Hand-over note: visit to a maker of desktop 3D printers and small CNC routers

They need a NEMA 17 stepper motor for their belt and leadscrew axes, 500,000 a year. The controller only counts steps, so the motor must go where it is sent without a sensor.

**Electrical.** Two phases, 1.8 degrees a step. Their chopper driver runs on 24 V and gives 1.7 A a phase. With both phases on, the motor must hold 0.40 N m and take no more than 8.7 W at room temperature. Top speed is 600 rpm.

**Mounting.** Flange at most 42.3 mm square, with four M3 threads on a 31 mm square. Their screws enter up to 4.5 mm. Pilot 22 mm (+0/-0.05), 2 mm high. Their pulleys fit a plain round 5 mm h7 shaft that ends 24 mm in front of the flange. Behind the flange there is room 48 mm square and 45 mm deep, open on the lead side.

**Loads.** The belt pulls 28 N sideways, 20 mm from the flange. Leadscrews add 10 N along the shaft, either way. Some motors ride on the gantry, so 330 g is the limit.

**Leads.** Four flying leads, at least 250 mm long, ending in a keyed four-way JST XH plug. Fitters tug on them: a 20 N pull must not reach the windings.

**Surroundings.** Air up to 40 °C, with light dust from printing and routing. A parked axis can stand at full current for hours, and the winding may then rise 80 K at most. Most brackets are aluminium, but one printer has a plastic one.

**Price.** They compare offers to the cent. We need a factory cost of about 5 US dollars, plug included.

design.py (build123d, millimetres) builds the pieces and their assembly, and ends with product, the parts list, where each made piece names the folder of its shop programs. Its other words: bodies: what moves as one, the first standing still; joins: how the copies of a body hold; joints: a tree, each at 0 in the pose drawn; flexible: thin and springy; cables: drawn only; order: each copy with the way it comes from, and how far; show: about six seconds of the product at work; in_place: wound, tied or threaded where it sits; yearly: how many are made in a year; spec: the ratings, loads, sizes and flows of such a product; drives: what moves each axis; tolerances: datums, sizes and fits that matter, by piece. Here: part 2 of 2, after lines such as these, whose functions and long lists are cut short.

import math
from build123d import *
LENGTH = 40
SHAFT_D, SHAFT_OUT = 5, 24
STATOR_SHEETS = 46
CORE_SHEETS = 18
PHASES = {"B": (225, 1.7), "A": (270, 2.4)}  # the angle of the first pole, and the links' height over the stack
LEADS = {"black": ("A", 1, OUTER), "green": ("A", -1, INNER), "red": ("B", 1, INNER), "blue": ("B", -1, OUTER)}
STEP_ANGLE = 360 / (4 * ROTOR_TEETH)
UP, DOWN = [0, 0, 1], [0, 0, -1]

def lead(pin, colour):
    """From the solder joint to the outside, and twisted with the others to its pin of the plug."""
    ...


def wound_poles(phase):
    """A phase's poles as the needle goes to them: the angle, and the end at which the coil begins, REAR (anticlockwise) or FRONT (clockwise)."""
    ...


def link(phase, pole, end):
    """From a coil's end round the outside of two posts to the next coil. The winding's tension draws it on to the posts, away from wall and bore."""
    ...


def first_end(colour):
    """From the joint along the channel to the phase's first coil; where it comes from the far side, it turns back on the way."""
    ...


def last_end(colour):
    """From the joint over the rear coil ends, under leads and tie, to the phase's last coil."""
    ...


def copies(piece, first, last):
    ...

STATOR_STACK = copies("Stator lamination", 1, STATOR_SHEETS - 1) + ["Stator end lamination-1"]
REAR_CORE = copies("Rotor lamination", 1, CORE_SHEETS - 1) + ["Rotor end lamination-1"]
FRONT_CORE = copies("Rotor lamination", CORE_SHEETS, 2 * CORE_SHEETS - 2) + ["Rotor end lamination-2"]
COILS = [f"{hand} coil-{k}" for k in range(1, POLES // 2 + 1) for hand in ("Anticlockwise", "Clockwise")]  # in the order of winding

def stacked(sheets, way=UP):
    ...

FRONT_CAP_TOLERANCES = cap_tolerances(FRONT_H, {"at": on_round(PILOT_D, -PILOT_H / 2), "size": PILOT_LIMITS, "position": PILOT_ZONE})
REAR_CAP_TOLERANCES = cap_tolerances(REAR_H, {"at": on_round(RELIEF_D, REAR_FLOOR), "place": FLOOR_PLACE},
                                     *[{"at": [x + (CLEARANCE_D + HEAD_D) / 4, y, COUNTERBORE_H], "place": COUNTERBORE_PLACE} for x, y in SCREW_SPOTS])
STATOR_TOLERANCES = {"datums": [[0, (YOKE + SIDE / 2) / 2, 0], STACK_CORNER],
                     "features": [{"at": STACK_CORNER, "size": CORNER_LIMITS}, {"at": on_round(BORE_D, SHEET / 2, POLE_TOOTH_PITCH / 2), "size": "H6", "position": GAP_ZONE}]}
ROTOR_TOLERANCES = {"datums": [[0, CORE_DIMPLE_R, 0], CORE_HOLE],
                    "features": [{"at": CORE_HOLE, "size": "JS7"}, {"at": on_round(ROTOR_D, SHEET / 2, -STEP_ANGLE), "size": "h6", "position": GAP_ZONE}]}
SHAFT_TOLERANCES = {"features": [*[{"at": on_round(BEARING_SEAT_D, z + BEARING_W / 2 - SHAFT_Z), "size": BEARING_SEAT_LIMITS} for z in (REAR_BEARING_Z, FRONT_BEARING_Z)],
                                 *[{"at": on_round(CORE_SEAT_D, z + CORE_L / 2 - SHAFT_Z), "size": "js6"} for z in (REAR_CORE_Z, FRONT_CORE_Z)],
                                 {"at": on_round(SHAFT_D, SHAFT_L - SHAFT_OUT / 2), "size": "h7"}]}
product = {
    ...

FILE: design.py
    "joins": [
        *[[a, b, "press"] for stack in (STATOR_STACK, REAR_CORE, FRONT_CORE) for a, b in zip(stack, stack[1:])],  # interlocks
        *[[coil, STATOR_STACK[STATOR_SHEETS // 2], "linked"] for coil in COILS],
        *[[sheet, "Shaft-1", "press"] for sheet in REAR_CORE + FRONT_CORE],
        *[["Magnet-1", sheet, "glue"] for sheet in (REAR_CORE[0], FRONT_CORE[0])],
        *[[ring, "Shaft-1", "press"] for ring in copies("Bearing inner ring", 1, 2)],
        *[[tie, "Rear insulator-1", "tie"] for tie in copies("Lacing tie", 1, 2)],
        ["Label-1", STATOR_STACK[STATOR_SHEETS // 2], "glue"],
    ],
    "joints": [{"name": "shaft", "type": "hinge", "on": "frame", "moves": "rotor", "at": [0, 0, LENGTH], "axis": UP}],
    # Direct drive, rated by the 0.40 N m that it holds with 1.7 A in both phases; turning in microsteps, on 24 V up to 600 rpm, it gives 0.28 N m
    "drives": [{"joint": "shaft", "by": [STATOR_STACK[STATOR_SHEETS // 4], REAR_CORE[CORE_SHEETS // 2]], "rated": 0.4, "peak": 0.4, "speed": 3600, "brake": False}],
    # Supply: the host's chopper driver, 12 to 24 V, with one H-bridge a phase, set to 1.7 A and fused there; the leads bear 2 A.
    # Phase A: plug pin 2, green lead, the poles at 270, 0, 90 and 180 degrees, black lead, pin 1.
    # Phase B: plug pin 4, blue lead, the poles at 225, 315, 45 and 135 degrees, red lead, pin 3.
    # The coils of a phase are anticlockwise and clockwise by turns, and both its ends come out at the rear. It has 9.7 m of wire, 1.43 ohm with its leads, and 3 mH.
    # Heat: 1.7 A in both phases is 10 W hot, and the winding is 2.3 K/W from the steel. Screwed to a metal bracket (4 K/W), it reaches 105 C in air of 40 C.
    # Without one (6 K/W) it would rise 90 K, past its rated 80, so there the driver is set to 1.4 A (55 K), or halves the current at standstill.
    # There is no brake, encoder or sensor; the host stops the motor by disabling its driver.
    "cables": [
        *[lead(pin, colour) for pin, colour in enumerate(LEADS)],
        *[(first_end if side < 0 else last_end)(colour) for colour, (_, side, _) in LEADS.items()],
        *[link(phase, pole, -end) for phase in PHASES for pole, end in wound_poles(phase)[:-1]],
    ],
    "order": [
        {"group": "stator", "steps": [
            *stacked(STATOR_STACK),
            {"put": ["Front insulator-1"], "from": UP, "travel": 15},
            {"put": ["Rear insulator-1"], "from": DOWN, "travel": 15},
            *[{"put": [coil], "in_place": "wound"} for coil in COILS],
            *[{"put": [sleeve], "from": DOWN, "travel": 18} for sleeve in copies("Joint sleeve", 1, 4)],  # each joint is soldered and sleeved outside, and pushed down its slot
            {"put": copies("Lacing tie", 1, 2), "in_place": "tied"},
        ]},
        {"group": "rear core", "steps": stacked(REAR_CORE, DOWN)},
        {"group": "front core", "steps": stacked(FRONT_CORE)},
        {"group": "rotor", "steps": [
            {"put": ["Shaft-1"]},
            {"put": ["@front core"], "from": UP, "travel": 45},  # on the press's two pins, up to the collar
            {"put": ["Magnet-1"], "from": DOWN, "travel": 22},  # it is magnetised last, in the closed motor
            {"put": ["@rear core"], "from": DOWN, "travel": 20},  # on two pins in line with the first, up to the collar
            {"put": ["Front spacer-1"], "from": UP, "travel": 36},
            {"put": ["Rear spacer-1"], "from": DOWN, "travel": 10},
            {"put": ["Bearing inner ring-2", "Bearing outer ring-2"], "from": UP, "travel": 32},
            {"put": ["Bearing inner ring-1", "Bearing outer ring-1"], "from": DOWN, "travel": 8},
        ]},
        {"put": ["Rear cap-1"]},  # open side up: its pocket centres shim and washer, and they lie in sight until the bearing covers them
        {"put": ["Shim-1"], "from": UP, "travel": 10},
        {"put": ["Wave washer-1"], "from": UP, "travel": 10},
        {"put": ["Grommet-1"], "from": UP, "travel": 10},  # the leads are threaded through it before
        {"put": ["@stator"], "from": UP, "travel": 12},
        {"put": ["@rotor"], "from": UP, "travel": 38},
        {"put": ["Front cap-1"], "from": UP, "travel": 36},
        {"put": copies("Tie screw", 1, 4), "from": DOWN, "travel": 38},  # through the nest, while a ram holds the caps shut
        {"put": ["Label-1"], "from": [0, -1, 0], "travel": 5},
        {"put": ["Plug-1"], "from": [-1, 0, 0], "travel": 5},  # on to the leads' crimped contacts
    ],
    "show": [
        *[{"move": {"shaft": 25 * STEP_ANGLE * k}, "seconds": 0.5} for k in (1, 2, 3, 4)],
        {"move": {"shaft": 900}, "seconds": 2, "steady": True},
        {"move": {"shaft": 0}, "seconds": 2},
    ],
    "tolerances": {
        "Front cap": FRONT_CAP_TOLERANCES,
        "Rear cap": REAR_CAP_TOLERANCES,
        "Stator lamination": STATOR_TOLERANCES,
        "Stator end lamination": STATOR_TOLERANCES,
        "Rotor lamination": ROTOR_TOLERANCES,
        "Rotor end lamination": ROTOR_TOLERANCES,
        "Shaft": SHAFT_TOLERANCES,
    },
    "spec": {
        "size": [None, None, LENGTH + SHAFT_OUT],
        "grams": 280,
        "mates": [["Front cap-1", "NEMA 17"]],
        "volts": 24,
        "watts": 8.7,
        "loads": [
            {"on": "Shaft-1", "newtons": 28, "way": [1, 0, 0], "at": [0, 0, LENGTH + 20]},
            {"on": "Shaft-1", "newtons": 10, "way": DOWN, "at": [0, 0, LENGTH + SHAFT_OUT]},
            {"joint": "shaft", "newton_metres": 0.4},
        ],
    },
}
